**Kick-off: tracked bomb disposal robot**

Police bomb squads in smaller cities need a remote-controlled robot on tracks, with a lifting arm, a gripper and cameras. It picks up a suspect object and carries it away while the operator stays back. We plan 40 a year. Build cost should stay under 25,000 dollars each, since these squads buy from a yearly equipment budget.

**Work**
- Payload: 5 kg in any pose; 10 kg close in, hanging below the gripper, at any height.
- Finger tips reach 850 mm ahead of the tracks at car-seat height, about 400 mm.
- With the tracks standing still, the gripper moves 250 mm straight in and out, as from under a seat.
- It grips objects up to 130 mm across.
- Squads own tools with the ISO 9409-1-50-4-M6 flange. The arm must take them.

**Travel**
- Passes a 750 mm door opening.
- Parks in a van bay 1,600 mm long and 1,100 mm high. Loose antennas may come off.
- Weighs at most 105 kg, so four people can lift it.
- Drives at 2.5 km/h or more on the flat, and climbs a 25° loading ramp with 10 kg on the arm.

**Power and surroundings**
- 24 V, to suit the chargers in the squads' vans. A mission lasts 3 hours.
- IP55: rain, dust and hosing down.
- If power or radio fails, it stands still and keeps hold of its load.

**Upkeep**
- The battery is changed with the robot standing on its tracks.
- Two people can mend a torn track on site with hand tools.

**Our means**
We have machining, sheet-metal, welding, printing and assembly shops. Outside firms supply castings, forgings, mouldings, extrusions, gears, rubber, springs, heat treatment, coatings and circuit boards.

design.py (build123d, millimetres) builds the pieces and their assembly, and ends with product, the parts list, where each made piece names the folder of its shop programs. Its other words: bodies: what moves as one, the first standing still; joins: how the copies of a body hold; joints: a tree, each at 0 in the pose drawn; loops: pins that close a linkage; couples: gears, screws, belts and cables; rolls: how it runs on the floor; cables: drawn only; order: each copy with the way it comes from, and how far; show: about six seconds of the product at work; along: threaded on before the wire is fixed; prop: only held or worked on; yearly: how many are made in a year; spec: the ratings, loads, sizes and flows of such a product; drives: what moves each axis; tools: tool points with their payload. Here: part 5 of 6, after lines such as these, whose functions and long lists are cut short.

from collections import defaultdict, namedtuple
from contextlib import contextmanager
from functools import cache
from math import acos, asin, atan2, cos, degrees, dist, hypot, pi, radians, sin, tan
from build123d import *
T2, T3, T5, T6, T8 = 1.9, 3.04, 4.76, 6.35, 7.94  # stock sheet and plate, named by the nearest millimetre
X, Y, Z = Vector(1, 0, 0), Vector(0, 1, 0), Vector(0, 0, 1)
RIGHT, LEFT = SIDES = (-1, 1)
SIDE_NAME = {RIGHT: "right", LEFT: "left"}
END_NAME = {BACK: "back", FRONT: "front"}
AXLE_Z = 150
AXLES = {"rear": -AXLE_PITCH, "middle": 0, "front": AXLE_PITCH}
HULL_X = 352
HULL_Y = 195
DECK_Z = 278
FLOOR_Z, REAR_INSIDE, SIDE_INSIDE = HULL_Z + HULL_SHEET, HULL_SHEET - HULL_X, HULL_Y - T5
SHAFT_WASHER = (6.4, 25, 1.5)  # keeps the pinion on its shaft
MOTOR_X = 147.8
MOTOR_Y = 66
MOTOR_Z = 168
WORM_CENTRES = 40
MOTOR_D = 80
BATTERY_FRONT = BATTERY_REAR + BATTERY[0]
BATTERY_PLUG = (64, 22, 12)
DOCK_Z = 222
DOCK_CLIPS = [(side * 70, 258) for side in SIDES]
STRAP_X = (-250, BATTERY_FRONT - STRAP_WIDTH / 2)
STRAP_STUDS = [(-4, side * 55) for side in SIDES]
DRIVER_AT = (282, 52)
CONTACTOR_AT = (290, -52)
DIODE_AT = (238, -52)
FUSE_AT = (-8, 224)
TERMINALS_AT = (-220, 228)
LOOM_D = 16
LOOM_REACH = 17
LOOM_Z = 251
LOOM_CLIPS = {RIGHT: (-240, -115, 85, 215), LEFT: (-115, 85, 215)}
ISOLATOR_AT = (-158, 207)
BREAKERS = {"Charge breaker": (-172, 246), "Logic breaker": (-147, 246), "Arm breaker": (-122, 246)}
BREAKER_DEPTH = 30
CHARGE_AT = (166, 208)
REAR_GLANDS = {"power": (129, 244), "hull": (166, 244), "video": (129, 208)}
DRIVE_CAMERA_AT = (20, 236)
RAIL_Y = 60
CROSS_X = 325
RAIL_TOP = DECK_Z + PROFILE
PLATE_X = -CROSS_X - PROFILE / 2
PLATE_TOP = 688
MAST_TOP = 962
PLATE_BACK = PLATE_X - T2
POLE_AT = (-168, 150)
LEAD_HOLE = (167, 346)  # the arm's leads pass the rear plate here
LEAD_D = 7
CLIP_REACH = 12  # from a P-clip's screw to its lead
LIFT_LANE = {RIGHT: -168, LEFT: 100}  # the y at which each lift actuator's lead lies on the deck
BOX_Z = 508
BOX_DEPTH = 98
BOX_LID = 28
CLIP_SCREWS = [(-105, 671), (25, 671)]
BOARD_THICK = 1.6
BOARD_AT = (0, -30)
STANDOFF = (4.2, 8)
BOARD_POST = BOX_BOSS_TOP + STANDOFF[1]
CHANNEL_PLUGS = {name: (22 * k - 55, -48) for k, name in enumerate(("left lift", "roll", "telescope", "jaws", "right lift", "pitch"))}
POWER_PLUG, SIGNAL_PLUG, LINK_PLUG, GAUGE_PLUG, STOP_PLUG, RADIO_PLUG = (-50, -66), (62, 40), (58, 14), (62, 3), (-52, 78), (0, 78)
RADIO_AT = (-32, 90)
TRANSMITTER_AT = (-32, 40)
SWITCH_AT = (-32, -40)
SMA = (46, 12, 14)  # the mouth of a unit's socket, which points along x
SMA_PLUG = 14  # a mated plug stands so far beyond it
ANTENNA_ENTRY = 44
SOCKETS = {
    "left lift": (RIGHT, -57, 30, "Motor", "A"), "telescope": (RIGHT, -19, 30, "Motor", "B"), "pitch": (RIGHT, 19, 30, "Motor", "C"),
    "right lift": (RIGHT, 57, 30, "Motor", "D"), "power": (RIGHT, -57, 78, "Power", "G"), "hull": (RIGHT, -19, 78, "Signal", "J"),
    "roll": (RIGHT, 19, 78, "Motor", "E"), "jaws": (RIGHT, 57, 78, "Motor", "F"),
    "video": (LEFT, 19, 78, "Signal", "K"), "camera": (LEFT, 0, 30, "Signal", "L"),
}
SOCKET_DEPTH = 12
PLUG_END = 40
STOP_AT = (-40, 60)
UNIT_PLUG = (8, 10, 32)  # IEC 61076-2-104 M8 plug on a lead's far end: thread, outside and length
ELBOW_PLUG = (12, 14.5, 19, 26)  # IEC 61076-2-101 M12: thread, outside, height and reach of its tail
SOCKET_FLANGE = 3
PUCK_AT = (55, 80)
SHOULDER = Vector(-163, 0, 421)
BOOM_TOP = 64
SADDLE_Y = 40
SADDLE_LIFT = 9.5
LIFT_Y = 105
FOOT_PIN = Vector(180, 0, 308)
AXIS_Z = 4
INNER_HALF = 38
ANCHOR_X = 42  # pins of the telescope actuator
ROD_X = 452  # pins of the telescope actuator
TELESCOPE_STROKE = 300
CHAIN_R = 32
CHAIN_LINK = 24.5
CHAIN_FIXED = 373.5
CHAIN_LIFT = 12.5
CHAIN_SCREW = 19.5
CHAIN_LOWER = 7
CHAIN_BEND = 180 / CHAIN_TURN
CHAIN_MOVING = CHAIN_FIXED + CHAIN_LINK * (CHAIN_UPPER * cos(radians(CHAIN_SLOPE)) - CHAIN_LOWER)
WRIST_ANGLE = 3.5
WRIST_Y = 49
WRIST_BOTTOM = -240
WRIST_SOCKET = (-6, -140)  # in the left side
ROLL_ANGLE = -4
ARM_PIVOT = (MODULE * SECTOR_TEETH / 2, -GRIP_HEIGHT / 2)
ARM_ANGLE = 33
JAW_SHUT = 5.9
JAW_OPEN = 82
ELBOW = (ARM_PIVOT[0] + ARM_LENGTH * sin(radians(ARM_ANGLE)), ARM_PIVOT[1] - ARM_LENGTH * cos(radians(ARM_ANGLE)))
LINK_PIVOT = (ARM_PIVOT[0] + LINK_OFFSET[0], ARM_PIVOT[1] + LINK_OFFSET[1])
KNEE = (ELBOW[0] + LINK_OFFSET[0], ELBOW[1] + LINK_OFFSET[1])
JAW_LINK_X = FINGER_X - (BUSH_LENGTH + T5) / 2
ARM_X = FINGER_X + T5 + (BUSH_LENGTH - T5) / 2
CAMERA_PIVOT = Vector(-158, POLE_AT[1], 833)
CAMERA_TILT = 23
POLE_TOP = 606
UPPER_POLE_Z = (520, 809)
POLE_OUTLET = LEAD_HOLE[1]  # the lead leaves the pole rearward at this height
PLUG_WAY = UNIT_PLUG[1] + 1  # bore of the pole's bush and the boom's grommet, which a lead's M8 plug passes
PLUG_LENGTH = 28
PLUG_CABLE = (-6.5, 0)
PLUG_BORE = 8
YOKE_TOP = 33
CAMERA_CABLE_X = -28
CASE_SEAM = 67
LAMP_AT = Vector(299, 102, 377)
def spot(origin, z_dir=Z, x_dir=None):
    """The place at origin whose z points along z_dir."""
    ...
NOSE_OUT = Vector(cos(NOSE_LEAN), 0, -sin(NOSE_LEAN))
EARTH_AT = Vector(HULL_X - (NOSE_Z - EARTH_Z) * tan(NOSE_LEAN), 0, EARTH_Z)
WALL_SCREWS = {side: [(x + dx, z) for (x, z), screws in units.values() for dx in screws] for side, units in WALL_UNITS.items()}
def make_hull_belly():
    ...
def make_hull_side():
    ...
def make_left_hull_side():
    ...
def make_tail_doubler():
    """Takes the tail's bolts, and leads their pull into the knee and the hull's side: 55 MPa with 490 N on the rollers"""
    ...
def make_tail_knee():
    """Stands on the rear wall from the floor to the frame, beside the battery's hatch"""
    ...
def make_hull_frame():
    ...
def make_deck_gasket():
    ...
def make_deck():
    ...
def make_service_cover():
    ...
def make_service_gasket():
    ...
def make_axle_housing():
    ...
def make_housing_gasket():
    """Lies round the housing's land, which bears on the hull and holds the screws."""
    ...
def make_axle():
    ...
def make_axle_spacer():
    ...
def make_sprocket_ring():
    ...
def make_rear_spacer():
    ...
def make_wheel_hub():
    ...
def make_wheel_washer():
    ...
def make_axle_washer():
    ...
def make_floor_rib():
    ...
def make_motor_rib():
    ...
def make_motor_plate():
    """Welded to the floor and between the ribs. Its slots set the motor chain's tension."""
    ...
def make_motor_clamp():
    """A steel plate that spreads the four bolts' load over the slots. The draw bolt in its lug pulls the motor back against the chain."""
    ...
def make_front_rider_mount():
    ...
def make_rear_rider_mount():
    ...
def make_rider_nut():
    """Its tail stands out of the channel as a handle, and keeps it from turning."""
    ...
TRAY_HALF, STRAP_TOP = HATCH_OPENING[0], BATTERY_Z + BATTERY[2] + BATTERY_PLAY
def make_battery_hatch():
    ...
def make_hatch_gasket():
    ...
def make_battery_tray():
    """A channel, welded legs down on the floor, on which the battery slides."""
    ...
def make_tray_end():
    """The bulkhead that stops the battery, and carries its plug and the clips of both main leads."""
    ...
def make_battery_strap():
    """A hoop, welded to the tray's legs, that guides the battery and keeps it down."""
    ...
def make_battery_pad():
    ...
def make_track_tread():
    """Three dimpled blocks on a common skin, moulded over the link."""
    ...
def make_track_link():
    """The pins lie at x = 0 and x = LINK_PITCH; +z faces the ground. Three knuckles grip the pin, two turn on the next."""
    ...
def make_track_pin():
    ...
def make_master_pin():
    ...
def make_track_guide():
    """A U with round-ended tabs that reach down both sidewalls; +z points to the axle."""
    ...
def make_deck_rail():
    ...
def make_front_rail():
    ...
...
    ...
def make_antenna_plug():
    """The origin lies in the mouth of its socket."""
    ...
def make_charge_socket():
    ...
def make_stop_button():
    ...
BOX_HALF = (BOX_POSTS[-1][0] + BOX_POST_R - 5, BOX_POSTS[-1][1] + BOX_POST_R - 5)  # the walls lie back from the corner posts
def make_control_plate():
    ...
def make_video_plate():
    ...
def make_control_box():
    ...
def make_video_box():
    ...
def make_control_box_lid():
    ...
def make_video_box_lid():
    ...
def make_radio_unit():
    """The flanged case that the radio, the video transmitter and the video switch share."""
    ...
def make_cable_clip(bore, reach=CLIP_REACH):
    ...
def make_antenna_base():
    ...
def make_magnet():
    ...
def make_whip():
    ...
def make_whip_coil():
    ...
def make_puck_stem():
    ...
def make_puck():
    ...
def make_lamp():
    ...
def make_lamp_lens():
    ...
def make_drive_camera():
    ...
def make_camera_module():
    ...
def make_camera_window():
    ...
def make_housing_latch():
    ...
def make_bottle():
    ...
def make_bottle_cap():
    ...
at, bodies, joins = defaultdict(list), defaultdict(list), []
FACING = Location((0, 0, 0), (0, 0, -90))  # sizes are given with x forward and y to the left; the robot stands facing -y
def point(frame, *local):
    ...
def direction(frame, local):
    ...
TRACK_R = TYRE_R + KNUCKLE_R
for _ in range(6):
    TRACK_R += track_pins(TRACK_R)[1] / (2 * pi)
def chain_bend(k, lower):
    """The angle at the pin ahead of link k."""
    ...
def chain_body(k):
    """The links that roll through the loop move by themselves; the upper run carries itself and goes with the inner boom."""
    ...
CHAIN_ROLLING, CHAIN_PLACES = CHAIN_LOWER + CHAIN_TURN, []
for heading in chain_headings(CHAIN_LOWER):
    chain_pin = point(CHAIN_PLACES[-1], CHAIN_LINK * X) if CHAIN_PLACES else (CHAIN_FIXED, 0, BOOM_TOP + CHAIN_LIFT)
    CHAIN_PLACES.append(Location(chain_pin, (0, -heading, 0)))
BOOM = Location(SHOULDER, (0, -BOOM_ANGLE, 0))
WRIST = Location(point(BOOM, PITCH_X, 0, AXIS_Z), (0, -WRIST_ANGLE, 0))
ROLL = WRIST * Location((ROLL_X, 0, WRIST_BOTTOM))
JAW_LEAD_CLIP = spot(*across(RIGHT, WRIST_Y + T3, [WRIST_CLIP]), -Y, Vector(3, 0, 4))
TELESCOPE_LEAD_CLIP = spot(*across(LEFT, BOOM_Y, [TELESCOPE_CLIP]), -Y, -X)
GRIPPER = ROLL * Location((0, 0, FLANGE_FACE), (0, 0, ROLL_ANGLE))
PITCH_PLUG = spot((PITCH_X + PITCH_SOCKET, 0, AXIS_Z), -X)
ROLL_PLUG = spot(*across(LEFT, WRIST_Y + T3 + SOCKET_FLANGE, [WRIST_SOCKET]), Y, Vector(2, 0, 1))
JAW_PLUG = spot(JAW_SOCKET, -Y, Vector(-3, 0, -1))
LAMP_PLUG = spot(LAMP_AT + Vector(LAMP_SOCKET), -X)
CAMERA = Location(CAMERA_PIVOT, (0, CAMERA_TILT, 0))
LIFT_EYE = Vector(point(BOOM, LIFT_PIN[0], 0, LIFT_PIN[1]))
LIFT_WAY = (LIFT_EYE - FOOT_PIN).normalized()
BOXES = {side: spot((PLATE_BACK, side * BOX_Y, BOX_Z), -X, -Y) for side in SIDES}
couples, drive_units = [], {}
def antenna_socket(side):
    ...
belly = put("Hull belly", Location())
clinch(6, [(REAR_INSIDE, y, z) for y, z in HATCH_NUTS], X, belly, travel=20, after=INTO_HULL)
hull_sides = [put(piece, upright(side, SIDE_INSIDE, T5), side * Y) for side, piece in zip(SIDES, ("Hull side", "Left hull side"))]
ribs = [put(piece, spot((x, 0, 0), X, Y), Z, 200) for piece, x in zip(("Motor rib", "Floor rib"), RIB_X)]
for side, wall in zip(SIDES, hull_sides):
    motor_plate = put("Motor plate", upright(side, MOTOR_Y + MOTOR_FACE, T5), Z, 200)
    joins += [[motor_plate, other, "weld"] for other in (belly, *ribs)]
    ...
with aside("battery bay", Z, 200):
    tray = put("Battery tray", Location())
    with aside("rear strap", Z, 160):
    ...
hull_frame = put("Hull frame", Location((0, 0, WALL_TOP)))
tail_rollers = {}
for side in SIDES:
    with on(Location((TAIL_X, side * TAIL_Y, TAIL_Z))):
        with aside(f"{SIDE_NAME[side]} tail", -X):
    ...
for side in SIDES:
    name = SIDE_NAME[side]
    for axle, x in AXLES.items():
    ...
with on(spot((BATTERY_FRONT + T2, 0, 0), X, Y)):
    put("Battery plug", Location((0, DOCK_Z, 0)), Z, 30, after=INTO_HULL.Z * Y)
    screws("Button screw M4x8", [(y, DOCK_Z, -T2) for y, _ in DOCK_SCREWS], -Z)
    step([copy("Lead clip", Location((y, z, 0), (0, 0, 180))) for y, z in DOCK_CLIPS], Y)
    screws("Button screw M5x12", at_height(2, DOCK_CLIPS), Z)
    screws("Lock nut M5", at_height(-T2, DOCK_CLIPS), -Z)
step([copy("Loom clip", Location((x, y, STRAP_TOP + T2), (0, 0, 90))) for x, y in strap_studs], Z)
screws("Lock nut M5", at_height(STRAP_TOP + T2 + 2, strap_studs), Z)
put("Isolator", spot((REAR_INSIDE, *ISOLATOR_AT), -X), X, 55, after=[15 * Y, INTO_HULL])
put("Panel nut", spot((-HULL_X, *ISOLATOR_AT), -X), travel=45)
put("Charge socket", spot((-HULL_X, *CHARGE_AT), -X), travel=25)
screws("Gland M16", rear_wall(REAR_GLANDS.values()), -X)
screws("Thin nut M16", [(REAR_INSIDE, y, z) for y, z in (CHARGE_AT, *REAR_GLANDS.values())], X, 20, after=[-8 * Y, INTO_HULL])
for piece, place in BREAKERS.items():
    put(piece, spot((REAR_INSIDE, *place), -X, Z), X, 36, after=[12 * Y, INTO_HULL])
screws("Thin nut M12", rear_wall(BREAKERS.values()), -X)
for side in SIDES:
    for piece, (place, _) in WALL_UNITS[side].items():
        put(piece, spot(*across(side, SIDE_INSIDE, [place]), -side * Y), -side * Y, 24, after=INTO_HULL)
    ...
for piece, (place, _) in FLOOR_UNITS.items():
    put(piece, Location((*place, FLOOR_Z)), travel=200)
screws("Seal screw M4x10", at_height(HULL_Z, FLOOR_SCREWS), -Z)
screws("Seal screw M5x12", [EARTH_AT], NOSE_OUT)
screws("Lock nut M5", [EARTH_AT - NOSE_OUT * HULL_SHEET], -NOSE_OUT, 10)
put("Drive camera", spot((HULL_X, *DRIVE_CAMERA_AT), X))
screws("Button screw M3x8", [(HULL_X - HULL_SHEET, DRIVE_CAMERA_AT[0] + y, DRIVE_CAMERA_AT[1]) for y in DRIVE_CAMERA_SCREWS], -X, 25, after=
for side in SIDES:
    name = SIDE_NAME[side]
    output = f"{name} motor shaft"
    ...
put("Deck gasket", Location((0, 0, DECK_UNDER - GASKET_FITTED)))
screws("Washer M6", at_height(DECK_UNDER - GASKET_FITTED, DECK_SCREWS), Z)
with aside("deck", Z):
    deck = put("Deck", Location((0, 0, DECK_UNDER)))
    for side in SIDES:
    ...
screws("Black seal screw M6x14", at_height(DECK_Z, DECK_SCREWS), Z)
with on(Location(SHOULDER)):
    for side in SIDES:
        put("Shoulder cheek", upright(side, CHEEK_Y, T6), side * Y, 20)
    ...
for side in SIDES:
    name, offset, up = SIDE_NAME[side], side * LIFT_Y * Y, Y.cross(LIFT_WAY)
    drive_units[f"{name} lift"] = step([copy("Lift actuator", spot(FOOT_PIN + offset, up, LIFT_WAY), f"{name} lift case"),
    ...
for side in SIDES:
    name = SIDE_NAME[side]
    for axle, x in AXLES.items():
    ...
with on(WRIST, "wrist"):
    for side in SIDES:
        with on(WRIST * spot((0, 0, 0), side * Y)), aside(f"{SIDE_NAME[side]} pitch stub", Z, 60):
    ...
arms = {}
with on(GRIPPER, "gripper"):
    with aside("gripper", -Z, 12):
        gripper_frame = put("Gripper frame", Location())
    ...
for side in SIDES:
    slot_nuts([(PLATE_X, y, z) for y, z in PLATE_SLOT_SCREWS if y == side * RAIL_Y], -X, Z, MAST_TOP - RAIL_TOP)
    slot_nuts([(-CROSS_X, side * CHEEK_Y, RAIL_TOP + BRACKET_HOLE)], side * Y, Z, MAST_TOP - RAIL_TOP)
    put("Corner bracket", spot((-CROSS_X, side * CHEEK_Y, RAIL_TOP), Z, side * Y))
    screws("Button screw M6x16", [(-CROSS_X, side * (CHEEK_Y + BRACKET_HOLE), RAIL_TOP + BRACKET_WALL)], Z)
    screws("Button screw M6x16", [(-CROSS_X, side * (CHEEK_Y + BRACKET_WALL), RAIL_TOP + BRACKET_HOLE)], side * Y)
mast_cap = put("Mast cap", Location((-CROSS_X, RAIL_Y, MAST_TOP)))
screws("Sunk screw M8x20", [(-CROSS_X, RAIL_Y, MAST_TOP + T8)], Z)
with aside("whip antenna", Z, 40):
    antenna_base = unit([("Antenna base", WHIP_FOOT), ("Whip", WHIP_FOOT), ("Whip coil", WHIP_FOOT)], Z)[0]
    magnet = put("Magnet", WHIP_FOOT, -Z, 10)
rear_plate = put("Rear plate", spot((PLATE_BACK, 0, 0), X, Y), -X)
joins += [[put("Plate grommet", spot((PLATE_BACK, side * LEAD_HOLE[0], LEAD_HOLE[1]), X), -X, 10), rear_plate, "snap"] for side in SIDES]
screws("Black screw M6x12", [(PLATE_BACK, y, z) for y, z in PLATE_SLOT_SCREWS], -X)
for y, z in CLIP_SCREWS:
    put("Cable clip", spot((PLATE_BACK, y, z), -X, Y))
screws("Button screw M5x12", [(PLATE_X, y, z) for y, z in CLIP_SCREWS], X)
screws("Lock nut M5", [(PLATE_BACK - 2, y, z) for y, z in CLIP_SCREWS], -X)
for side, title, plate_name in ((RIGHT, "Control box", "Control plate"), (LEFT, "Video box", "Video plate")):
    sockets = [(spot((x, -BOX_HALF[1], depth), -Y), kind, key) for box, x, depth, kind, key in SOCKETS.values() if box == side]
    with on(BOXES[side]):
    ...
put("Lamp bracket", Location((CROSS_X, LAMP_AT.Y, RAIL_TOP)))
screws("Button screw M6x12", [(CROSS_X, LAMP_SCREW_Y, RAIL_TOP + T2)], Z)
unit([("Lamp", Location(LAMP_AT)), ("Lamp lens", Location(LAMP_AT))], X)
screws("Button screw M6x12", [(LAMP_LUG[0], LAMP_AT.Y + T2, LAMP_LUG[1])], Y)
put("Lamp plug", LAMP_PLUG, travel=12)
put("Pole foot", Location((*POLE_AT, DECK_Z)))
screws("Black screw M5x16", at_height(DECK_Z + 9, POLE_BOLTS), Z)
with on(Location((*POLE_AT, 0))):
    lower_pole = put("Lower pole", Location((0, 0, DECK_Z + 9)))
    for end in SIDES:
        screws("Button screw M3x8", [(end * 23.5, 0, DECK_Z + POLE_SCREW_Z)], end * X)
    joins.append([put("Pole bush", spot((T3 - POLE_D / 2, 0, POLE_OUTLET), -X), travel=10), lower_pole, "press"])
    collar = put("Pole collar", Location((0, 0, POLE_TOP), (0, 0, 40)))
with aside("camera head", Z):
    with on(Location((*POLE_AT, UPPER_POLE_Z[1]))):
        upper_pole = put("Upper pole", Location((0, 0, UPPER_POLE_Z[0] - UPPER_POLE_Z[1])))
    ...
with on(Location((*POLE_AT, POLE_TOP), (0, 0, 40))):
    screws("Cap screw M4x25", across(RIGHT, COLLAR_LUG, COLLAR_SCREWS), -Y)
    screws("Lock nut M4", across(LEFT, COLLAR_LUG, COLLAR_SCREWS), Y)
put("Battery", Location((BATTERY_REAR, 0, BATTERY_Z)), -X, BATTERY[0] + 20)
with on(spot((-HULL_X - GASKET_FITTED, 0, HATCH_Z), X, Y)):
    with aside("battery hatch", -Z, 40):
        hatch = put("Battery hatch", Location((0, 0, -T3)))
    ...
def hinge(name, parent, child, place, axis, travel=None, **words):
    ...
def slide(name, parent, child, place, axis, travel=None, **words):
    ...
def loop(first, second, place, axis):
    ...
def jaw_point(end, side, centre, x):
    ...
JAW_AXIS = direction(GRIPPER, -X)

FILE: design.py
JOINTS = [
    *(hinge(f"{SIDE_NAME[side]} {axle}", "hull", f"{SIDE_NAME[side]} {axle} wheel", (x, side * HULL_Y, AXLE_Z), Y) for side in SIDES
      for axle, x in AXLES.items()),
    *(hinge(f"{SIDE_NAME[side]} motor", "hull", f"{SIDE_NAME[side]} motor shaft", (MOTOR_X, side * MOTOR_Y, MOTOR_Z), Y) for side in SIDES),
    *(hinge(roller, "hull", roller, place, Y) for roller, place in tail_rollers.items()),
    hinge("shoulder", "hull", "boom", SHOULDER, -Y, [-14, 50]),
    *(hinge(f"{SIDE_NAME[side]} foot", "hull", f"{SIDE_NAME[side]} lift case", FOOT_PIN + side * LIFT_Y * Y, Y) for side in SIDES),
    *(slide(f"{SIDE_NAME[side]} lift", f"{SIDE_NAME[side]} lift case", f"{SIDE_NAME[side]} lift rod", LIFT_EYE + side * LIFT_Y * Y, LIFT_WAY)
      for side in SIDES),
    slide("telescope", "boom", "inner boom", point(BOOM, ROD_X, 0, AXIS_Z), direction(BOOM, X), [-3, TELESCOPE_STROKE - 5]),
    # The rearward travel serves the raised boom; with the boom low, the controller keeps the gripper off the hull's nose
    hinge("wrist pitch", "inner boom", "wrist", WRIST.position, -Y, [-55, 100]),
    hinge("gripper roll", "wrist", "gripper", ROLL.position, direction(ROLL, Z), [-180 - ROLL_ANGLE, 180 - ROLL_ANGLE]),
    hinge("jaws", "gripper", "drive arms", point(GRIPPER, 0, -ARM_PIVOT[0], ARM_PIVOT[1]), JAW_AXIS, [JAW_SHUT - ARM_ANGLE, JAW_OPEN - ARM_ANGLE]),
    *(hinge(f"{END_NAME[end]} idler", "gripper", f"{END_NAME[end]} idle arm", jaw_point(end, LEFT, ARM_PIVOT, ARM_X), JAW_AXIS) for end in SIDES),
    hinge("right elbow", "drive arms", "right finger", jaw_point(1, RIGHT, ELBOW, ARM_X), JAW_AXIS),
    hinge("left elbow", "front idle arm", "left finger", jaw_point(1, LEFT, ELBOW, ARM_X), JAW_AXIS),
    *(hinge(f"{SIDE_NAME[side]} {END_NAME[end]} link", "gripper", f"{SIDE_NAME[side]} {END_NAME[end]} link",
            jaw_point(end, side, LINK_PIVOT, JAW_LINK_X), JAW_AXIS) for side in SIDES for end in SIDES),
    *(hinge(f"chain pin {k + 1}", chain_body(k - 1), chain_body(k), point(BOOM, CHAIN_PLACES[k].position), Y,
            [limit - chain_bend(k, CHAIN_LOWER) for limit in (-1, CHAIN_BEND + 1)], limp=True)
      for k in range(CHAIN_ROLLING)),
    hinge("camera tilt", "hull", "camera", CAMERA_PIVOT, -Y, [CAMERA_TILT - 45, CAMERA_TILT + 45]),
]
LOOPS = [
    *(loop(f"{SIDE_NAME[side]} lift rod", "boom", LIFT_EYE + side * LIFT_Y * Y, Y) for side in SIDES),
    *(loop(f"{SIDE_NAME[side]} {END_NAME[end]} link", f"{SIDE_NAME[side]} finger", jaw_point(end, side, KNEE, JAW_LINK_X), JAW_AXIS) for side in SIDES
      for end in SIDES),
    loop(chain_body(CHAIN_ROLLING - 1), "inner boom", point(BOOM, CHAIN_PLACES[CHAIN_ROLLING].position), Y),
    loop("back idle arm", "left finger", jaw_point(-1, LEFT, ELBOW, ARM_X), JAW_AXIS),
]
couples.append({"follows": "front idler", "drive": "jaws", "ratio": -1, "between": [arms[LEFT, 1], arms[RIGHT, 1]]})
SHOW_RUN = 400
SHOW_TURN = round(degrees(SHOW_RUN / TRACK_R))


def plumb(shoulder):
    """The boom moves, and the wrist keeps the load upright."""
    return {"shoulder": shoulder, "wrist pitch": -WRIST_ANGLE - shoulder}


def reach_out(links):
    """The telescope runs out until the cable chain has rolled on by so many links."""
    pins = {f"chain pin {k + 1}": chain_bend(k, CHAIN_LOWER - links) - chain_bend(k, CHAIN_LOWER) for k in range(1, CHAIN_ROLLING - 1)}
    arm = {"telescope": 2 * CHAIN_LINK * links, "gripper roll": 10 * links, **plumb(30 - 2.5 * links)}
    return {"move": arm | pins, "seconds": 0.25, "steady": True}


WHEEL = "pneumatic wheel 4.10/3.50-4 with inner tube and split steel rim"
# Through 11:18 the drive's 40 and 70 N m ask 24.4 and 42.8 N m of the box; the motor gives 25 at its rated 18 A
TRACK_MOTOR = ("DC motor 24 V 350 W, 3000 rpm, with size 040 worm gear 30:1 (34 N m at this speed, 45 at half), spring-applied brake "
               "and two-channel Hall encoder")
LIFT = "linear actuator 24 V 60 W, 1500 N, 150 stroke, 262 closed, 7 mm/s, IP65, with self-locking screw, limit switches and potentiometer"
TELESCOPE = "linear actuator 24 V 60 W, 750 N, 300 stroke, 15 mm/s, IP65, with self-locking screw, limit switches and potentiometer"
SLIDE = "ball-bearing telescopic slide 45 x 12.7 x 500, three members, full extension, with disconnect"
# In the pitch and jaw units the strain wave set carries the load; the worm ahead of it sees 1.1 N m at most, and only locks
PITCH_MOTOR = ("DC gear motor 24 V 40 W, 5000 rpm, with self-locking 30:1 worm stage and size 20 strain wave output 100:1 (40 N m, 82 peak), "
               "sealed IP65, hollow shaft, potentiometer, limit switches and M8 socket")
ROLL_MOTOR = "DC gear motor 36 mm, 24 V 15 W, 409:1, 8 N m, sealed IP65, keyed 8 mm shaft, with spring-applied brake and two-channel Hall encoder"
JAW_MOTOR = ("DC gear motor 24 V 26 W, 6500 rpm, with self-locking 30:1 worm stage and size 17 strain wave output 100:1 (24 N m, 54 peak), "
             "sealed IP65, hollow shaft, torque arm, potentiometer, limit switches and M12 socket")
SERVO = "sealed double-shaft servo 12 V 8 W, 3.5 N m"
CABLE_CHAIN = "cable chain 17 x 29, bend radius 32, with snap-open crossbars and end brackets"
BOTTLE = "brown glass bottle 500 ml with cap"
ROLLER = "polyurethane roller 50 x 26 with ball bearings"
WHIP_ANTENNA = "whip antenna 433 MHz 50 ohm"
VIDEO_ANTENNA = "video antenna 5.8 GHz 50 ohm on a bulkhead stem"
WORK_LIGHT = "LED work light 24 V 18 W IP67 with M8 socket"
ENCLOSURE = "ABS enclosure 280 x 190 x 126 IP66 with lid seal and four M4 bosses for a mounting plate"
CAMERA_CASE = "outdoor aluminium camera housing IP66 with window, sun shield, hinged lid, gasket and toggle latch"
CONNECTORS = {"Motor": "9 poles 5 A", "Signal": "19 poles 2 A", "Power": "3 poles 25 A"}
SMA_THREAD = {"d": 6.35, "pitch": 0.71}
UNIT_THREADS = [{"male": True, **SMA_THREAD, "from": list(SMA), "to": list(Vector(SMA) - 7 * X)}]


# ================================================================ cables
def via(*corners, body="hull", frame=Location()):
    return [(body, Vector(point(FACING * frame, corner))) for corner in corners]


def cable(d, colour, corners, radius=70):
    """A cable along straight runs between the corners, each rounded as widely as its two runs allow.

    A corner that comes with a direction is a guide, and is passed that way."""
    runs = [b[1] - a[1] for a, b in zip(corners, corners[1:])]
    ways = [run.normalized() for run in runs]
    turns = [0, *(tan(radians(a.get_angle(b)) / 2) for a, b in zip(ways, ways[1:])), 0]
    through = [[corners[0][0], list(corners[0][1]), list(ways[0])]]
    for k, (body, corner, *guide) in enumerate(corners[1:-1], 1):
        if guide:
            through.append([body, list(corner), *guide])
            continue
        reach = turns[k] * min(radius, *(0.98 * runs[j].length / (turns[j] + turns[j + 1]) for j in (k - 1, k)))
        through += [[body, list(corner - ways[k - 1] * reach), list(ways[k - 1])], [body, list(corner + ways[k] * reach), list(ways[k])]]
    return {"d": d, "finish": f"{colour} plastic", "through": through + [[corners[-1][0], list(corners[-1][1]), list(ways[-1])]]}


def on_wall(side, x, z, out):
    return Vector(x, side * (SIDE_INSIDE - out), z)


FUSE_POSTS, MINUS_POSTS = ([on_wall(side, FUSE_AT[0] + end * 22, FUSE_AT[1], 32) for end in SIDES] for side in SIDES)
ISOLATOR_POSTS = [Vector(REAR_INSIDE + 34, ISOLATOR_AT[0] + side * 12, ISOLATOR_AT[1]) for side in SIDES]
BREAKER_IN, BREAKER_OUT = ({name.split()[0].lower(): Vector(REAR_INSIDE + BREAKER_DEPTH, y, z + end * 8) for name, (y, z) in BREAKERS.items()}
                           for end in SIDES)
CONTACTOR_POSTS, DIODE_POSTS = ([Vector(x, y + side * 11, FLOOR_Z + high) for side in SIDES] for (x, y), high in ((CONTACTOR_AT, 66), (DIODE_AT, 24)))
DRIVER_TERMINALS = [Vector(DRIVER_AT[0] - 36, DRIVER_AT[1] + y, FLOOR_Z + 30) for y in (-28, -17, -6, 6, 17, 28)]
DOCK_X, MOTOR_AXIS = BATTERY_FRONT + T2 + LEAD_D / 2 + 2, MOTOR_Z + WORM_CENTRES
LOOM_REAR, LOOM_FRONT = LOOM_CLIPS[RIGHT][0] - 24, LOOM_CLIPS[RIGHT][-1] + 30


def loom(side, lane, *places):
    """Along a side wall through its clips. lane: how far off their middle, and at what angle up from inward."""
    off, angle = lane[0], radians(lane[1])
    return via(*(on_wall(side, x, LOOM_Z + off * sin(angle), LOOM_D / 2 + 2 + off * cos(angle)) for x in places))


def hull_cable(d, colour, corners):
    return cable(d, colour, corners, 3.2 * d)


def main_lead(side, stud):
    """From the battery's fixed plug through its clip on the bulkhead, high over the chain, to its stud on the wall."""
    z = DOCK_CLIPS[0][1] - CLIP_REACH
    return via((DOCK_X, side * BATTERY_PLUG[0] / 2, DOCK_Z + 6), (DOCK_X, side * 54, z), (DOCK_X, side * 100, z), stud + Vector(-20, -side * 14, 18), stud)


def from_strip(way, deck=1, out=20):
    """Out of the upper (1) or lower (-1) deck of a way of the terminal strip; way 0 is the middle one."""
    return via(*(on_wall(LEFT, TERMINALS_AT[0] + 9 * way, TERMINALS_AT[1] + 7 * deck, 26 + far) for far in (0, out)))


def strip_to_loom(way, lane, end):
    first = LOOM_CLIPS[LEFT][0]
    return from_strip(way, out=44 - 4 * way) + via(on_wall(LEFT, first - 36, LOOM_Z - 2, 58 - 4 * way)) + loom(LEFT, lane, first - 18, end)


def over_battery(breaker, off, way):
    """From a breaker, through the clips on the battery's rear strap, to the strip."""
    x, z, start = STRAP_X[0] + STRAP_STUDS[0][0] - LOOM_REACH + off, STRAP_TOP + T2 + LOOM_D / 2 + 2, BREAKER_OUT[breaker]
    return via(start, start + 16 * X, (x, start.Y + 30, z), (x, TRAY_HALF, z)) + from_strip(way)[::-1]


def down_to(terminal, z=LOOM_Z - 10):
    return via((terminal.X, terminal.Y, z), terminal)


def bridge(first, second, z):
    return down_to(first, z)[::-1] + down_to(second, z)


def in_box(side, *corners):
    return via(*corners, frame=BOXES[side])


def up_to_plug(socket, low):
    """Under a box at the height low, and up into the plug."""
    side, x, depth, *_ = SOCKETS[socket]
    return in_box(side, (x, low - BOX_Z, depth), (x, -BOX_HALF[1] - PLUG_END, depth))


def hull_lead(way, socket, x, low):
    """From the strip out through its gland, up beside the battery's way out, and over it to its plug."""
    y, z = REAR_GLANDS[socket]
    inside = from_strip(way, 1 if z > TERMINALS_AT[1] else -1)[:1] + via((REAR_INSIDE + 58, min(y, 152), z), (REAR_INSIDE + 28, y, z))
    return inside + via((x, y, z), (x, y - 4, low)) + up_to_plug(socket, low)


def deck_lead(socket, side, low, dy, dz):
    """From its plug, in a drip loop outside the other plugs, and forward through the hole on that side, so far off its middle."""
    y, z = side * LEAD_HOLE[0] + dy, LEAD_HOLE[1] + dz
    return up_to_plug(socket, low)[::-1] + via((PLATE_BACK - 55, y + side * 30, low), (PLATE_BACK - 50, y + side * 23, z), (PLATE_X + 25, y - side * 12, z))


def board_plug(x, y, high=10):
    return BOARD_AT[0] + x, BOARD_AT[1] + y, BOARD_POST + BOARD_THICK + high


def from_socket(socket, *corners):
    side, x, depth, *_ = SOCKETS[socket]
    return in_box(side, (x, SOCKET_DEPTH - BOX_HALF[1], depth), (x, SOCKET_DEPTH - BOX_HALF[1] + 10, depth), *corners)


def pigtail(socket, plug, d=4):
    """From a socket to its keyed plug on the board."""
    return cable(d, "grey", from_socket(socket, board_plug(*plug, max(36, SOCKETS[socket][2] - 18)), board_plug(*plug)))


def through_clip(place, body="hull"):
    """A lead passes a clip against its x."""
    return [(body, Vector(point(FACING * place, 0, CLIP_REACH, LEAD_D / 2 + 2)), direction(FACING * place, -X))]

def through_chain(beside, inside):
    """Over the pivot, along the boom's top beside the chain, into its fixed end and through the middle of every link."""
    at_moving_end = Location((CHAIN_MOVING, 0, AXIS_Z + INNER_HALF + CHAIN_LIFT), (0, 180, 0))
    tied, turn = BOOM_TOP + SADDLE_LIFT, CHAIN_FIXED + 60
    on_boom = via((-46, beside * 0.8, 36), (30, beside, tied), (turn, beside, tied), (turn, inside, BOOM_TOP + CHAIN_LIFT), body="boom", frame=BOOM)
    guides = [(chain_body(k), FACING * BOOM * place, CHAIN_LINK / 2)
              for k, place in enumerate(CHAIN_PLACES)] + [("inner boom", FACING * BOOM * at_moving_end, CHAIN_SCREW)]
    return on_boom + [(body, Vector(point(place, x, inside, 0)), direction(place, X)) for body, place, x in guides]


def on_inner_boom(*corners):
    return via(*corners, body="inner boom", frame=BOOM)


def on_wrist(*corners):
    return via(*corners, body="wrist", frame=WRIST)


def lift_lead(side, low, dy, dz):
    """From the actuator down to the deck, rearward through its clips, and over the rear rail."""
    case, y, z = spot(FOOT_PIN + side * LIFT_Y * Y, Y.cross(LIFT_WAY), LIFT_WAY), LIFT_LANE[side], DECK_Z + LEAD_D / 2 + 2
    on_case = via((28, -side * 18, 44), (44, -side * 42, 34), body=f"{SIDE_NAME[side]} lift case", frame=case)
    on_deck = via((125, side * 162, z + 42), (90, side * 166, z + 4), (25, y, z + 4), (-100, y, z + 4), (-125, y, z), (-262, y, z),
                  (-292, side * 146, LEAD_HOLE[1] + dz))
    return cable(LEAD_D, "black", on_case + on_deck + deck_lead(f"{SIDE_NAME[side]} lift", side, low, dy, dz)[::-1], 40)


POLE_HOLE = (POLE_AT[0] + PLUG_CABLE[0], POLE_AT[1])
HEAD_Z = UPPER_POLE_Z[1] - PLUG_LENGTH


def elbow_tail(place, lead_in):
    """The straight run into the tail of an elbow plug."""
    *_, high, reach = ELBOW_PLUG
    return [point(place, reach + far, 0, high) for far in (lead_in, 0)]


GRIPPER_HANG = on_wrist((-124, -75, -185), (-108, -84, -276)) + via(*elbow_tail(JAW_PLUG, 40), body="gripper", frame=GRIPPER)
ROLL_TERMINAL = (WRIST_SOCKET[0], 12, WRIST_SOCKET[1])
COAX_X, COAX_Z = PLATE_BACK - 4, CLIP_SCREWS[0][1] - 12
SWITCH_PORTS = {socket: Vector(SWITCH_AT[0] + x, SWITCH_AT[1] - 21, BOARD_POST + 14) for socket, x in (("camera", 10), ("video", 30))}

# Supply rails. Every lead that only the 60 A fuse guards is 10 mm2 (7 across); the branches behind the breakers are 2.5 mm2
#   24 V battery, 40 Ah, on its fixed plug: 60 A fuse, then the charging socket (10 A breaker) and the isolator
#   24 V behind the isolator: the logic feed (5 A breaker) and the contactor (100 A)
#   24 V behind the contactor: track driver (2 x 32 A peak) and the board's six arm channels (15 A breaker; 11 A with all at rated load)
#   braking current passes the open contactor through the return diode; with isolator or breaker open, two TVS on the board clamp the arm's rail
#   the three breakers are reset from outside; arm supply, logic feed and minus go to the control box in one 3 x 2.5 mm2 cable
#   the logic feed parts on the board into converters, coils and lamp, each behind a self-resetting fuse
#   from the board's converters: 12 V 2 A for cameras, servo and video box; 12 V 1 A for the radio; 5 V 1 A for controller and sensors
# Loads and sensors
#   battery: its gauge reports charge, current and temperature over SMBus; a converter on that bus reads the logic feed and the drive rail
#   track motors, 18 A each: track driver, 2 x 4 mm2; their brakes: an output of their own, so that they hold while the arm works; encoders: four inputs
#   lift and telescope actuators, 2.5 A each; pitch motor, 1.7 A; jaw motor, 1.1 A: a channel and a potentiometer input each
#   roll motor, 0.7 A: a channel, a brake output, two encoder inputs and one for the home sensor; pitch, roll and jaw leads run in the cable chain
#   camera block: 12 V, video, and a serial port of the controller for zoom and focus; tilt servo: 12 V and servo output; one lead in the pole
#   driving camera and lamp: 12 V and the lamp's high-side output, one lead to the front wall
#   stop button: in series with the contactor's coil and all brake coils; a watchdog chip resets a hung controller, which opens their low sides
# Leads of arm and pole stay above the deck, with a plug at the boxes; those of wrist, gripper and camera head have a small one at the far end too.
# The hull's leads are clipped to its walls and end on the terminal strip, which also joins the control box to the video box. Its 26 circuits:
# 3 to the power cable, 19 to the signal cable.
# With their plugs and the lamp's out, the deck lifts off
CABLES = [
    hull_cable(7, "red", main_lead(RIGHT, FUSE_POSTS[0])),
    hull_cable(7, "red", via(FUSE_POSTS[1], FUSE_POSTS[1] + Vector(-6, 2, 24)) + loom(RIGHT, (4.2, 240), -50, LOOM_REAR)
               + via(ISOLATOR_POSTS[0] + 24 * X, ISOLATOR_POSTS[0])),
    hull_cable(7, "red", via(ISOLATOR_POSTS[1], ISOLATOR_POSTS[1] + 28 * X) + loom(RIGHT, (4.2, 0), LOOM_REAR, LOOM_FRONT) + down_to(CONTACTOR_POSTS[0])),
    hull_cable(7, "red", bridge(CONTACTOR_POSTS[1], DRIVER_TERMINALS[2], 192)),
    *(hull_cable(7, "red", bridge(first, second, 188)) for first, second in zip(CONTACTOR_POSTS, DIODE_POSTS)),  # the cathode lies on the battery's side
    hull_cable(7, "black", main_lead(LEFT, MINUS_POSTS[0])),
    hull_cable(7, "black", via(MINUS_POSTS[1], MINUS_POSTS[1] + Vector(12, -2, 24)) + loom(LEFT, (4.2, 330), 66, LOOM_FRONT)
               + down_to(DRIVER_TERMINALS[3], 232)),
    *(hull_cable(11, "black", down_to(terminal, MOTOR_AXIS)[::-1] + via((MOTOR_X + 50, side * 8, MOTOR_AXIS), (MOTOR_X - 60, side * 8, MOTOR_AXIS),
                                                                      (MOTOR_X - 90, side * (MOTOR_Y - MOTOR_D / 2), MOTOR_AXIS)))
      for side, terminal in zip(SIDES, DRIVER_TERMINALS)),
    *(hull_cable(5, "grey", strip_to_loom(way, lane, x - 12) + down_to(Vector(x, side * MOTOR_Y, MOTOR_AXIS + 36), LOOM_Z + 10))  # brakes and encoders
      for side, way, lane, x in ((RIGHT, 1, (5.2, 30), MOTOR_X - 204), (LEFT, 0, (5.2, 330), MOTOR_X - 214))),
    hull_cable(3, "grey", strip_to_loom(2, (0, 0), DOCK_X) + down_to(Vector(DOCK_X + 4, 10, DOCK_Z + BATTERY_PLUG[1] / 2), LOOM_Z + 8)),  # the gauge
    hull_cable(4, "black", strip_to_loom(3, (5.2, 270), -70) + via(MINUS_POSTS[0] + Vector(-10, 0, 22), MINUS_POSTS[0])),
    hull_cable(4, "grey", strip_to_loom(6, (5.2, 210), LOOM_FRONT) + down_to(DRIVER_TERMINALS[5])),
    hull_cable(4, "grey", strip_to_loom(5, (5.2, 150), LOOM_FRONT) + down_to(Vector(CONTACTOR_AT[0] + 14, CONTACTOR_AT[1], FLOOR_Z + 56))),  # its coil
    hull_cable(5, "black", strip_to_loom(4, (5.2, 90), LOOM_FRONT) + via((HULL_X - 35, *DRIVE_CAMERA_AT), (HULL_X, *DRIVE_CAMERA_AT))),
    hull_cable(7, "red", down_to(CONTACTOR_POSTS[1], LOOM_Z)[::-1] + loom(RIGHT, (4.2, 120), LOOM_FRONT, LOOM_REAR)
               + via(BREAKER_IN["arm"] + 30 * X, BREAKER_IN["arm"])),
    *(hull_cable(7, "red", via(stud, stud + Vector(12, 0, 17), BREAKER_IN[name])) for stud, name in zip(ISOLATOR_POSTS, ("charge", "logic"))),
    *(hull_cable(4, "red", over_battery(name, off, way)) for name, off, way in (("arm", -4.5, -3), ("logic", 0, -2), ("charge", 4.5, -1))),
    hull_cable(7, "grey", via((18 - HULL_X, *CHARGE_AT), (50 - HULL_X, *CHARGE_AT)) + from_strip(-1, -1, 34)[::-1]),  # 2 x 1.5 mm2 from the charging socket
    cable(3, "green", down_to(DRIVER_TERMINALS[3], 160)[::-1] + via((EARTH_AT.X - 25, 0, 160), EARTH_AT - NOSE_OUT * 9 + 4 * Z)),
    hull_cable(9.5, "black", hull_lead(-4, "power", -408, 303)),
    hull_cable(8, "grey", hull_lead(-6, "hull", -428, 294)),
    hull_cable(6, "black", hull_lead(-5, "video", -442, 306)),
    *(pigtail(name, plug) for name, plug in (*CHANNEL_PLUGS.items(), ("hull", LINK_PLUG), ("hull", GAUGE_PLUG))),
    pigtail("power", POWER_PLUG, 7),
    pigtail("hull", SIGNAL_PLUG, 6),
    *(cable(4, "grey", from_socket(socket, port - 20 * Y, port)) for socket, port in SWITCH_PORTS.items()),
    cable(3, "grey", from_socket("video") + from_socket("camera")[::-1]),  # supply, servo pulse and serial port pass on to the camera head
    cable(4, "yellow", in_box(RIGHT, (*STOP_AT, BOX_DEPTH + BOX_LID - 42), (*STOP_AT, 62), board_plug(*STOP_PLUG, 30), board_plug(*STOP_PLUG, 7))),
    cable(3, "grey", in_box(RIGHT, (0, RADIO_AT[1] - 21, BOARD_POST + 21), board_plug(*RADIO_PLUG, 20), board_plug(*RADIO_PLUG, 7))),
    cable(4, "grey", in_box(LEFT, (-20, SWITCH_AT[1] + 21, BOARD_POST + 12), (-20, TRANSMITTER_AT[1] - 21, BOARD_POST + 12))),
    cable(3, "black", in_box(LEFT, (PUCK_AT[0], BOX_HALF[1] - 10, PUCK_AT[1]), (PUCK_AT[0], 100, PUCK_AT[1]), antenna_socket(LEFT) + 40 * X,
                             antenna_socket(LEFT) + SMA_PLUG * X)),
    cable(3, "black", via((-CROSS_X - 10, RAIL_Y - 2, MAST_TOP + T8 + 8), (-356, 56, 976), (-354, 48, 921), (-362, 46, 875), (-376, 26, 813),
                          (-380, 28, 755), (-387, 22, 686), (-378, 48, COAX_Z),
                          (COAX_X, 48, COAX_Z), (COAX_X, -128, COAX_Z), (COAX_X, -128, PLATE_TOP - 2))
          + in_box(RIGHT, (ANTENNA_ENTRY, PLATE_TOP - 2 - BOX_Z, BOARD_POST + SMA[2]), (ANTENNA_ENTRY, RADIO_AT[1] + SMA[1], BOARD_POST + SMA[2]),
                   antenna_socket(RIGHT) + SMA_PLUG * X)),
    lift_lead(RIGHT, 292, 3, -8),
    lift_lead(LEFT, 298, -3, -9),
    cable(5, "black", deck_lead("camera", LEFT, 308, 9, 0)
          + via((POLE_AT[0] - 70, POLE_AT[1], POLE_OUTLET), (POLE_AT[0] + 4, POLE_AT[1], POLE_OUTLET), (*POLE_HOLE, POLE_TOP),
                (*POLE_HOLE, HEAD_Z - SOCKET_FLANGE - UNIT_PLUG[2])), 18),
    cable(4, "black", via((POLE_HOLE[0] + 1.8, POLE_HOLE[1], HEAD_Z + 8), (POLE_HOLE[0] + 1.8, POLE_HOLE[1], UPPER_POLE_Z[1] + 12),
                          (POLE_HOLE[0] - 8, POLE_HOLE[1], CAMERA_PIVOT.Z + 10))
          + via((CAMERA_CABLE_X, 0, YOKE_TOP - 8), (CAMERA_CABLE_X - 1, 0, CASE_SEAM), (-15, 0, CASE_SEAM), body="camera", frame=CAMERA), 18),
    cable(3.5, "black", via((POLE_HOLE[0] - 2.1, POLE_HOLE[1], HEAD_Z + 8), (POLE_HOLE[0] - 2.1, POLE_HOLE[1], CAMERA_PIVOT.Z - 8),
                            (CAMERA_PIVOT.X - 11, POLE_HOLE[1], CAMERA_PIVOT.Z - 4)), 18),
    cable(2.5, "red", via((HULL_X + 6, 10, DRIVE_CAMERA_AT[1] + 14), (HULL_X + 6, 10, 266), (HULL_X + 5, 22, 288), (HULL_X + 3, 27, RAIL_TOP + 7),
                          (LAMP_AT.X - 30, 72, RAIL_TOP + 4), *(point(LAMP_PLUG, 0, 0, UNIT_PLUG[2] + far) for far in (14, 0)))),
    cable(LEAD_D, "black", deck_lead("telescope", LEFT, 290, -7, 2) + via((-285, 150, 378), (-262, 50, 368))
          + through_clip(BOOM * TELESCOPE_LEAD_CLIP, "boom") + via((10, 49, -43), (ANCHOR_X + 14, 12, -36), body="boom", frame=BOOM)),
    cable(6, "black", deck_lead("pitch", LEFT, 283, 0, 8) + via((-285, 156, 395), (-250, 36, 395)) + through_chain(SADDLE_Y, -11)
          + on_inner_boom((PITCH_CABLE[0] + 7, 0, AXIS_Z + INNER_HALF + 19), (PITCH_CABLE[0] - 13, 0, AXIS_Z), point(PITCH_PLUG, 0, 0, UNIT_PLUG[2])),
          CHAIN_R),
    cable(LEAD_D, "black", deck_lead("jaws", RIGHT, 284, 5, 5) + via((-290, -150, 392), (-262, -100, 400), (-252, -42, 386))
          + through_chain(-SADDLE_Y - 4.5, -1)
          + on_inner_boom((612, -1, 53), (612, -48, 53), (700, -48, 56), (738, -56, 62), (778, -60, 0))
          + through_clip(WRIST * JAW_LEAD_CLIP, "wrist") + GRIPPER_HANG, CHAIN_R + 2),
    cable(6, "black", deck_lead("roll", RIGHT, 276, -6, 2) + via((-280, -160, 380), (-250, -100, 390), (-246, -34, 378))
          + through_chain(4 - SADDLE_Y, 9)
          + on_inner_boom((622, 9, 54), (622, -38, 54), (700, -38, 62), (744, -57, 68), (776, -62, 6))
          + on_wrist((50, -62, -62), *elbow_tail(ROLL_PLUG, 38)), CHAIN_R + 2),
    cable(5, "black", on_wrist((WRIST_SOCKET[0], WRIST_Y - 8, WRIST_SOCKET[1]), ROLL_TERMINAL)),
    cable(2.5, "black", on_wrist((*HOME_SENSOR, WRIST_BOTTOM - T5 + SENSOR_LENGTH), (*HOME_SENSOR, -170), ROLL_TERMINAL)),  # joins the roll motor's lead
    cable(14, "red", on_wrist((-120, -78, -222)) + GRIPPER_HANG[1:]),  # spiral wrap on the jaw motor's lead
]


if __name__ == "__main__":
    assembly = Compound(children=[
        at["Hull belly"][0] * make_hull_belly(),  # Hull belly-1
        at["Hull side"][0] * make_hull_side(),  # Hull side-1
        at["Left hull side"][0] * make_left_hull_side(),  # Left hull side-1
        at["Hull frame"][0] * make_hull_frame(),  # Hull frame-1
        at["Floor rib"][0] * make_floor_rib(),  # Floor rib-1
        at["Motor rib"][0] * make_motor_rib(),  # Motor rib-1
        *[place * make_motor_clamp() for place in at["Motor clamp"]],  # Motor clamp
        *[place * make_tail_doubler() for place in at["Tail doubler"]],  # Tail doubler
        *[place * make_tail_knee() for place in at["Tail knee"]],  # Tail knee
        *[place * make_motor_plate() for place in at["Motor plate"]],  # Motor plate
        *[place * make_front_rider_mount() for place in at["Front rider mount"]],  # Front rider mount
        *[place * make_rear_rider_mount() for place in at["Rear rider mount"]],  # Rear rider mount
        at["Deck gasket"][0] * make_deck_gasket(),  # Deck gasket-1
        at["Deck"][0] * make_deck(),  # Deck-1
        *[place * make_service_cover() for place in at["Service cover"]],  # Service cover
        *[place * make_service_gasket() for place in at["Service gasket"]],  # Service gasket
        *[place * make_axle_housing() for place in at["Axle housing"]],  # Axle housing
        *[place * make_axle() for place in at["Axle"]],  # Axle
        *[place * make_axle_spacer() for place in at["Axle spacer"]],  # Axle spacer
        *[place * make_sprocket_ring() for place in at["Sprocket ring"]],  # Sprocket ring
        *[place * make_rear_spacer() for place in at["Rear spacer"]],  # Rear spacer
        *[place * make_wheel_hub() for place in at["Wheel hub"]],  # Wheel hub
        *[place * make_housing_gasket() for place in at["Housing gasket"]],  # Housing gasket
        *[place * make_wheel_washer() for place in at["Wheel washer"]],  # Wheel washer
        *[place * make_axle_washer() for place in at["Axle washer"]],  # Axle washer
        *[place * make_rider_nut() for place in at["Rider nut"]],  # Rider nut
        at["Battery hatch"][0] * make_battery_hatch(),  # Battery hatch-1
        at["Hatch gasket"][0] * make_hatch_gasket(),  # Hatch gasket-1
        at["Battery tray"][0] * make_battery_tray(),  # Battery tray-1
        at["Tray end"][0] * make_tray_end(),  # Tray end-1
        *[place * make_battery_strap() for place in at["Battery strap"]],  # Battery strap
        at["Battery pad"][0] * make_battery_pad(),  # Battery pad-1
        *[place * make_track_link() for place in at["Track link"]],  # Track link
        *[place * make_track_tread() for place in at["Track tread"]],  # Track tread
        *[place * make_track_pin() for place in at["Track pin"]],  # Track pin
        *[place * make_master_pin() for place in at["Master pin"]],  # Master pin
        *[place * make_track_guide() for place in at["Track guide"]],  # Track guide
        *[place * make_deck_rail() for place in at["Deck rail"]],  # Deck rail
        at["Front rail"][0] * make_front_rail(),  # Front rail-1
        at["Rear rail"][0] * make_rear_rail(),  # Rear rail-1
        at["Upright"][0] * make_upright(),  # Upright-1
        at["Mast"][0] * make_mast(),  # Mast-1
        at["Mast cap"][0] * make_mast_cap(),  # Mast cap-1
        at["Rear plate"][0] * make_rear_plate(),  # Rear plate-1
        *[place * make_tail_arm() for place in at["Tail arm"]],  # Tail arm
        *[place * make_tail_plate() for place in at["Tail plate"]],  # Tail plate
        *[place * make_tail_gusset() for place in at["Tail gusset"]],  # Tail gusset
        at["Lamp bracket"][0] * make_lamp_bracket(),  # Lamp bracket-1
        *[place * make_shoulder_cheek() for place in at["Shoulder cheek"]],  # Shoulder cheek
        *[place * make_shoulder_block() for place in at["Shoulder block"]],  # Shoulder block
        at["Right sole"][0] * make_right_sole(),  # Right sole-1
        at["Left sole"][0] * make_left_sole(),  # Left sole-1
        at["Shoulder spacer"][0] * make_shoulder_spacer(),  # Shoulder spacer-1
        at["Right gusset"][0] * make_right_gusset(),  # Right gusset-1
        at["Left gusset"][0] * make_left_gusset(),  # Left gusset-1
        at["Shoulder shaft"][0] * make_shoulder_shaft(),  # Shoulder shaft-1
        *[place * make_shoulder_ring() for place in at["Shoulder ring"]],  # Shoulder ring
        at["Pivot tube"][0] * make_pivot_tube(),  # Pivot tube-1
        at["Lift shaft"][0] * make_lift_shaft(),  # Lift shaft-1
        *[place * make_actuator_foot() for place in at["Actuator foot"]],  # Actuator foot
        *[place * make_foot_pin() for place in at["Foot pin"]],  # Foot pin
        at["Right boom side"][0] * make_right_boom_side(),  # Right boom side-1
        at["Left boom side"][0] * make_left_boom_side(),  # Left boom side-1
        *[place * make_boom_bar() for place in at["Boom bar"]],  # Boom bar
        at["Boom top"][0] * make_boom_top(),  # Boom top-1
        at["Boom bottom"][0] * make_boom_bottom(),  # Boom bottom-1
        at["Right inner side"][0] * make_right_inner_side(),  # Right inner side-1
        at["Left inner side"][0] * make_left_inner_side(),  # Left inner side-1
        *[place * make_inner_bar() for place in at["Inner bar"]],  # Inner bar
        at["Inner top"][0] * make_inner_top(),  # Inner top-1
        at["Inner bottom"][0] * make_inner_bottom(),  # Inner bottom-1
        at["Boom anchor"][0] * make_boom_anchor(),  # Boom anchor-1
        at["Anchor pin"][0] * make_anchor_pin(),  # Anchor pin-1
        *[place * make_rod_anchor() for place in at["Rod anchor"]],  # Rod anchor
        *[place * make_pitch_stub() for place in at["Pitch stub"]],  # Pitch stub
        at["Wrist side"][0] * make_wrist_side(),  # Wrist side-1
        at["Left wrist side"][0] * make_left_wrist_side(),  # Left wrist side-1
        at["Wrist front"][0] * make_wrist_front(),  # Wrist front-1
        at["Wrist back"][0] * make_wrist_back(),  # Wrist back-1
        *[place * make_wrist_post() for place in at["Wrist post"]],  # Wrist post

        *[place * make_short_wrist_post() for place in at["Short wrist post"]],  # Short wrist post
        at["Wrist floor"][0] * make_wrist_floor(),  # Wrist floor-1
        at["Roll housing"][0] * make_roll_housing(),  # Roll housing-1
        at["Roll spacer"][0] * make_roll_spacer(),  # Roll spacer-1
        at["Roll shaft"][0] * make_roll_shaft(),  # Roll shaft-1
        at["Roll motor plate"][0] * make_roll_motor_plate(),  # Roll motor plate-1
        at["Gripper frame"][0] * make_gripper_frame(),  # Gripper frame-1
        at["Flange pilot"][0] * make_flange_pilot(),  # Flange pilot-1
        *[place * make_jaw_stub() for place in at["Jaw stub"]],  # Jaw stub
        *[place * make_drive_arm() for place in at["Drive arm"]],  # Drive arm
        *[place * make_idle_arm() for place in at["Idle arm"]],  # Idle arm
        *[place * make_jaw_link() for place in at["Jaw link"]],  # Jaw link
        *[place * make_finger() for place in at["Finger"]],  # Finger
        *[place * make_pad_carrier() for place in at["Pad carrier"]],  # Pad carrier
        *[place * make_pad_plate() for place in at["Pad plate"]],  # Pad plate
        *[place * make_pad_rubber() for place in at["Pad rubber"]],  # Pad rubber
        at["Link block"][0] * make_link_block(),  # Link block-1
        *[place * make_pivot_bush() for place in at["Pivot bush"]],  # Pivot bush
        *[place * make_idler_spacer() for place in at["Idler spacer"]],  # Idler spacer
        at["Pole foot"][0] * make_pole_foot(),  # Pole foot-1
        at["Lower pole"][0] * make_lower_pole(),  # Lower pole-1
        at["Upper pole"][0] * make_upper_pole(),  # Upper pole-1
        at["Pole plug"][0] * make_pole_plug(),  # Pole plug-1
        at["Pole collar"][0] * make_pole_collar(),  # Pole collar-1
        at["Tilt base"][0] * make_tilt_base(),  # Tilt base-1
        at["Tilt yoke"][0] * make_tilt_yoke(),  # Tilt yoke-1
        at["Camera tub"][0] * make_camera_tub(),  # Camera tub-1
        at["Camera lid"][0] * make_camera_lid(),  # Camera lid-1
        at["Sun shield"][0] * make_sun_shield(),  # Sun shield-1
        at["Controller board"][0] * make_controller_board(),  # Controller board-1
        at["Control plate"][0] * make_control_plate(),  # Control plate-1
        at["Video plate"][0] * make_video_plate(),  # Video plate-1
        *[place * make_tyre() for place in at["Tyre"]],  # Tyre
        *[place * make_rim() for place in at["Rim"]],  # Rim
        *[place * make_ring(25, 47, 7) for place in at["Axle seal"]],  # Axle seal
        *[place * make_key() for place in at["Key"]],  # Key
        *[place * make_sprocket() for place in at["Sprocket"]],  # Sprocket
        *[place * make_drive_sprocket() for place in at["Drive sprocket"]],  # Drive sprocket
        *[place * make_pinion() for place in at["Pinion"]],  # Pinion
        *[place * make_ring(5.3, 18, 1.2) for place in at["Pinion washer"]],  # Pinion washer
        *[place * make_ring(*SHAFT_WASHER) for place in at["Shaft washer"]],  # Shaft washer
        *[place * make_axle_chain() for place in at["Axle chain"]],  # Axle chain
        *[place * make_motor_chain() for place in at["Motor chain"]],  # Motor chain
        *[place * make_chain_rider() for place in at["Chain rider"]],  # Chain rider
        *[place * make_track_motor() for place in at["Track motor"]],  # Track motor
        *[place * make_track_motor_shaft() for place in at["Track motor shaft"]],  # Track motor shaft
        *[place * make_lift_actuator() for place in at["Lift actuator"]],  # Lift actuator
        *[place * make_lift_rod() for place in at["Lift rod"]],  # Lift rod
        at["Telescope actuator"][0] * make_telescope_actuator(),  # Telescope actuator-1
        at["Telescope rod"][0] * make_telescope_rod(),  # Telescope rod-1
        *[place * make_slide_channel() for place in at["Slide channel"]],  # Slide channel
        *[place * make_slide_rail() for place in at["Slide rail"]],  # Slide rail
        at["Pitch motor"][0] * make_pitch_motor(),  # Pitch motor-1
        at["Pitch output"][0] * make_pitch_output(),  # Pitch output-1
        at["Pitch cover"][0] * make_pitch_cover(),  # Pitch cover-1
        at["Roll motor"][0] * make_roll_motor(),  # Roll motor-1
        at["Roll output"][0] * make_roll_output(),  # Roll output-1
        at["Home sensor"][0] * make_home_sensor(),  # Home sensor-1
        at["Jaw motor"][0] * make_jaw_motor(),  # Jaw motor-1
        at["Jaw output"][0] * make_jaw_output(),  # Jaw output-1
        *[place * make_jaw_bearing() for place in at["Jaw bearing"]],  # Jaw bearing
        at["Tilt servo"][0] * make_tilt_servo(),  # Tilt servo-1
        at["Servo horns"][0] * make_servo_horns(),  # Servo horns-1
        *[place * make_outer_chain_link() for place in at["Outer chain link"]],  # Outer chain link
        *[place * make_inner_chain_link() for place in at["Inner chain link"]],  # Inner chain link
        *[place * make_chain_bracket() for place in at["Chain bracket"]],  # Chain bracket
        *[place * make_tail_roller() for place in at["Tail roller"]],  # Tail roller
        *[place * make_roller_core() for place in at["Roller core"]],  # Roller core
        at["Battery"][0] * make_battery(),  # Battery-1
        at["Battery plug"][0] * make_battery_plug(),  # Battery plug-1
        at["Track driver"][0] * make_track_driver(),  # Track driver-1
        at["Contactor"][0] * make_contactor(),  # Contactor-1
        at["Return diode"][0] * make_return_diode(),  # Return diode-1
        at["Fuse"][0] * make_stud_block(),  # Fuse-1
        at["Minus bar"][0] * make_stud_block(),  # Minus bar-1
        at["Arm breaker"][0] * make_breaker(),  # Arm breaker-1
        at["Logic breaker"][0] * make_breaker(),  # Logic breaker-1
        at["Charge breaker"][0] * make_breaker(),  # Charge breaker-1
        at["Terminal strip"][0] * make_terminal_strip(),  # Terminal strip-1
        at["Isolator"][0] * make_isolator(),  # Isolator-1
        at["Charge socket"][0] * make_charge_socket(),  # Charge socket-1
        at["Stop button"][0] * make_stop_button(),  # Stop button-1
        *[place * make_thin_nut(22, 27, 5) for place in at["Panel nut"]],  # Panel nut
        at["Motor socket A"][0] * make_socket(),  # Motor socket A-1
        at["Motor plug A"][0] * make_plug(),  # Motor plug A-1
        at["Motor socket B"][0] * make_socket(),  # Motor socket B-1
        at["Motor plug B"][0] * make_plug(),  # Motor plug B-1
        at["Motor socket C"][0] * make_socket(),  # Motor socket C-1
        at["Motor plug C"][0] * make_plug(),  # Motor plug C-1
        at["Motor socket D"][0] * make_socket(),  # Motor socket D-1
        at["Motor plug D"][0] * make_plug(),  # Motor plug D-1
        at["Motor socket E"][0] * make_socket(),  # Motor socket E-1
        at["Motor plug E"][0] * make_plug(),  # Motor plug E-1
        at["Motor socket F"][0] * make_socket(),  # Motor socket F-1
        at["Motor plug F"][0] * make_plug(),  # Motor plug F-1
        at["Power socket G"][0] * make_socket(),  # Power socket G-1
        at["Power plug G"][0] * make_plug(),  # Power plug G-1
        at["Signal socket J"][0] * make_socket(),  # Signal socket J-1
        at["Signal plug J"][0] * make_plug(),  # Signal plug J-1
        at["Signal socket K"][0] * make_socket(),  # Signal socket K-1
        at["Signal plug K"][0] * make_plug(),  # Signal plug K-1
        at["Signal socket L"][0] * make_socket(),  # Signal socket L-1
        at["Signal plug L"][0] * make_plug(),  # Signal plug L-1
        *[place * make_unit_plug() for place in at["Unit plug"]],  # Unit plug
        at["Head socket"][0] * make_head_socket(),  # Head socket-1
        at["Wrist socket"][0] * make_wrist_socket(),  # Wrist socket-1
        *[place * make_wrist_plug() for place in at["Wrist plug"]],  # Wrist plug
        at["Control box"][0] * make_control_box(),  # Control box-1
        at["Control box lid"][0] * make_control_box_lid(),  # Control box lid-1
        at["Video box"][0] * make_video_box(),  # Video box-1
        at["Video box lid"][0] * make_video_box_lid(),  # Video box lid-1
        at["Radio modem"][0] * make_radio_unit(),  # Radio modem-1
        at["Video transmitter"][0] * make_radio_unit(),  # Video transmitter-1
        at["Video switch"][0] * make_radio_unit(),  # Video switch-1
        *[place * make_antenna_plug() for place in at["Antenna plug"]],  # Antenna plug
        *[place * make_cable_clip(4) for place in at["Cable clip"]],  # Cable clip
        *[place * make_cable_clip(LEAD_D) for place in at["Lead clip"]],  # Lead clip
        *[place * make_cable_clip(LOOM_D, LOOM_REACH) for place in at["Loom clip"]],  # Loom clip
        at["Magnet"][0] * make_magnet(),  # Magnet-1
        at["Antenna base"][0] * make_antenna_base(),  # Antenna base-1
        at["Whip"][0] * make_whip(),  # Whip-1
        at["Whip coil"][0] * make_whip_coil(),  # Whip coil-1
        at["Puck stem"][0] * make_puck_stem(),  # Puck stem-1
        at["Puck"][0] * make_puck(),  # Puck-1
        at["Lamp"][0] * make_lamp(),  # Lamp-1
        at["Lamp lens"][0] * make_lamp_lens(),  # Lamp lens-1
        at["Lamp plug"][0] * make_unit_plug(),  # Lamp plug-1
        at["Drive camera"][0] * make_drive_camera(),  # Drive camera-1
        at["Camera module"][0] * make_camera_module(),  # Camera module-1
        at["Camera window"][0] * make_camera_window(),  # Camera window-1
        at["Housing latch"][0] * make_housing_latch(),  # Housing latch-1
        at["Bottle"][0] * make_bottle(),  # Bottle-1
        at["Bottle cap"][0] * make_bottle_cap(),  # Bottle cap-1
        *[place * make_corner_bracket() for place in at["Corner bracket"]],  # Corner bracket
        *[place * make_slot_nut() for place in at["Slot nut"]],  # Slot nut
        at["Cable bush"][0] * make_cable_bush(PLUG_BORE),  # Cable bush-1
        at["Pole bush"][0] * make_cable_bush(PLUG_WAY),  # Pole bush-1
        at["Grommet"][0] * make_grommet(),  # Grommet-1
        *[place * make_plate_grommet() for place in at["Plate grommet"]],  # Plate grommet
        *[place * make_cable_saddle() for place in at["Cable saddle"]],  # Cable saddle
        *[place * make_washer(5) for place in at["Washer M5"]],  # Washer M5
        *[place * make_washer(6) for place in at["Washer M6"]],  # Washer M6
        *[place * make_clinch_nut(4) for place in at["Clinch nut M4"]],  # Clinch nut M4
        *[place * make_clinch_nut(5) for place in at["Clinch nut M5"]],  # Clinch nut M5
        *[place * make_clinch_nut(6) for place in at["Clinch nut M6"]],  # Clinch nut M6
        *[place * make_ring(3, *STANDOFF) for place in at["Standoff M3x8"]],  # Standoff M3x8
        *[place * make_stud(5, 12) for place in at["Stud M5x12"]],  # Stud M5x12
        at["Torque pin"][0] * make_torque_pin(),  # Torque pin-1
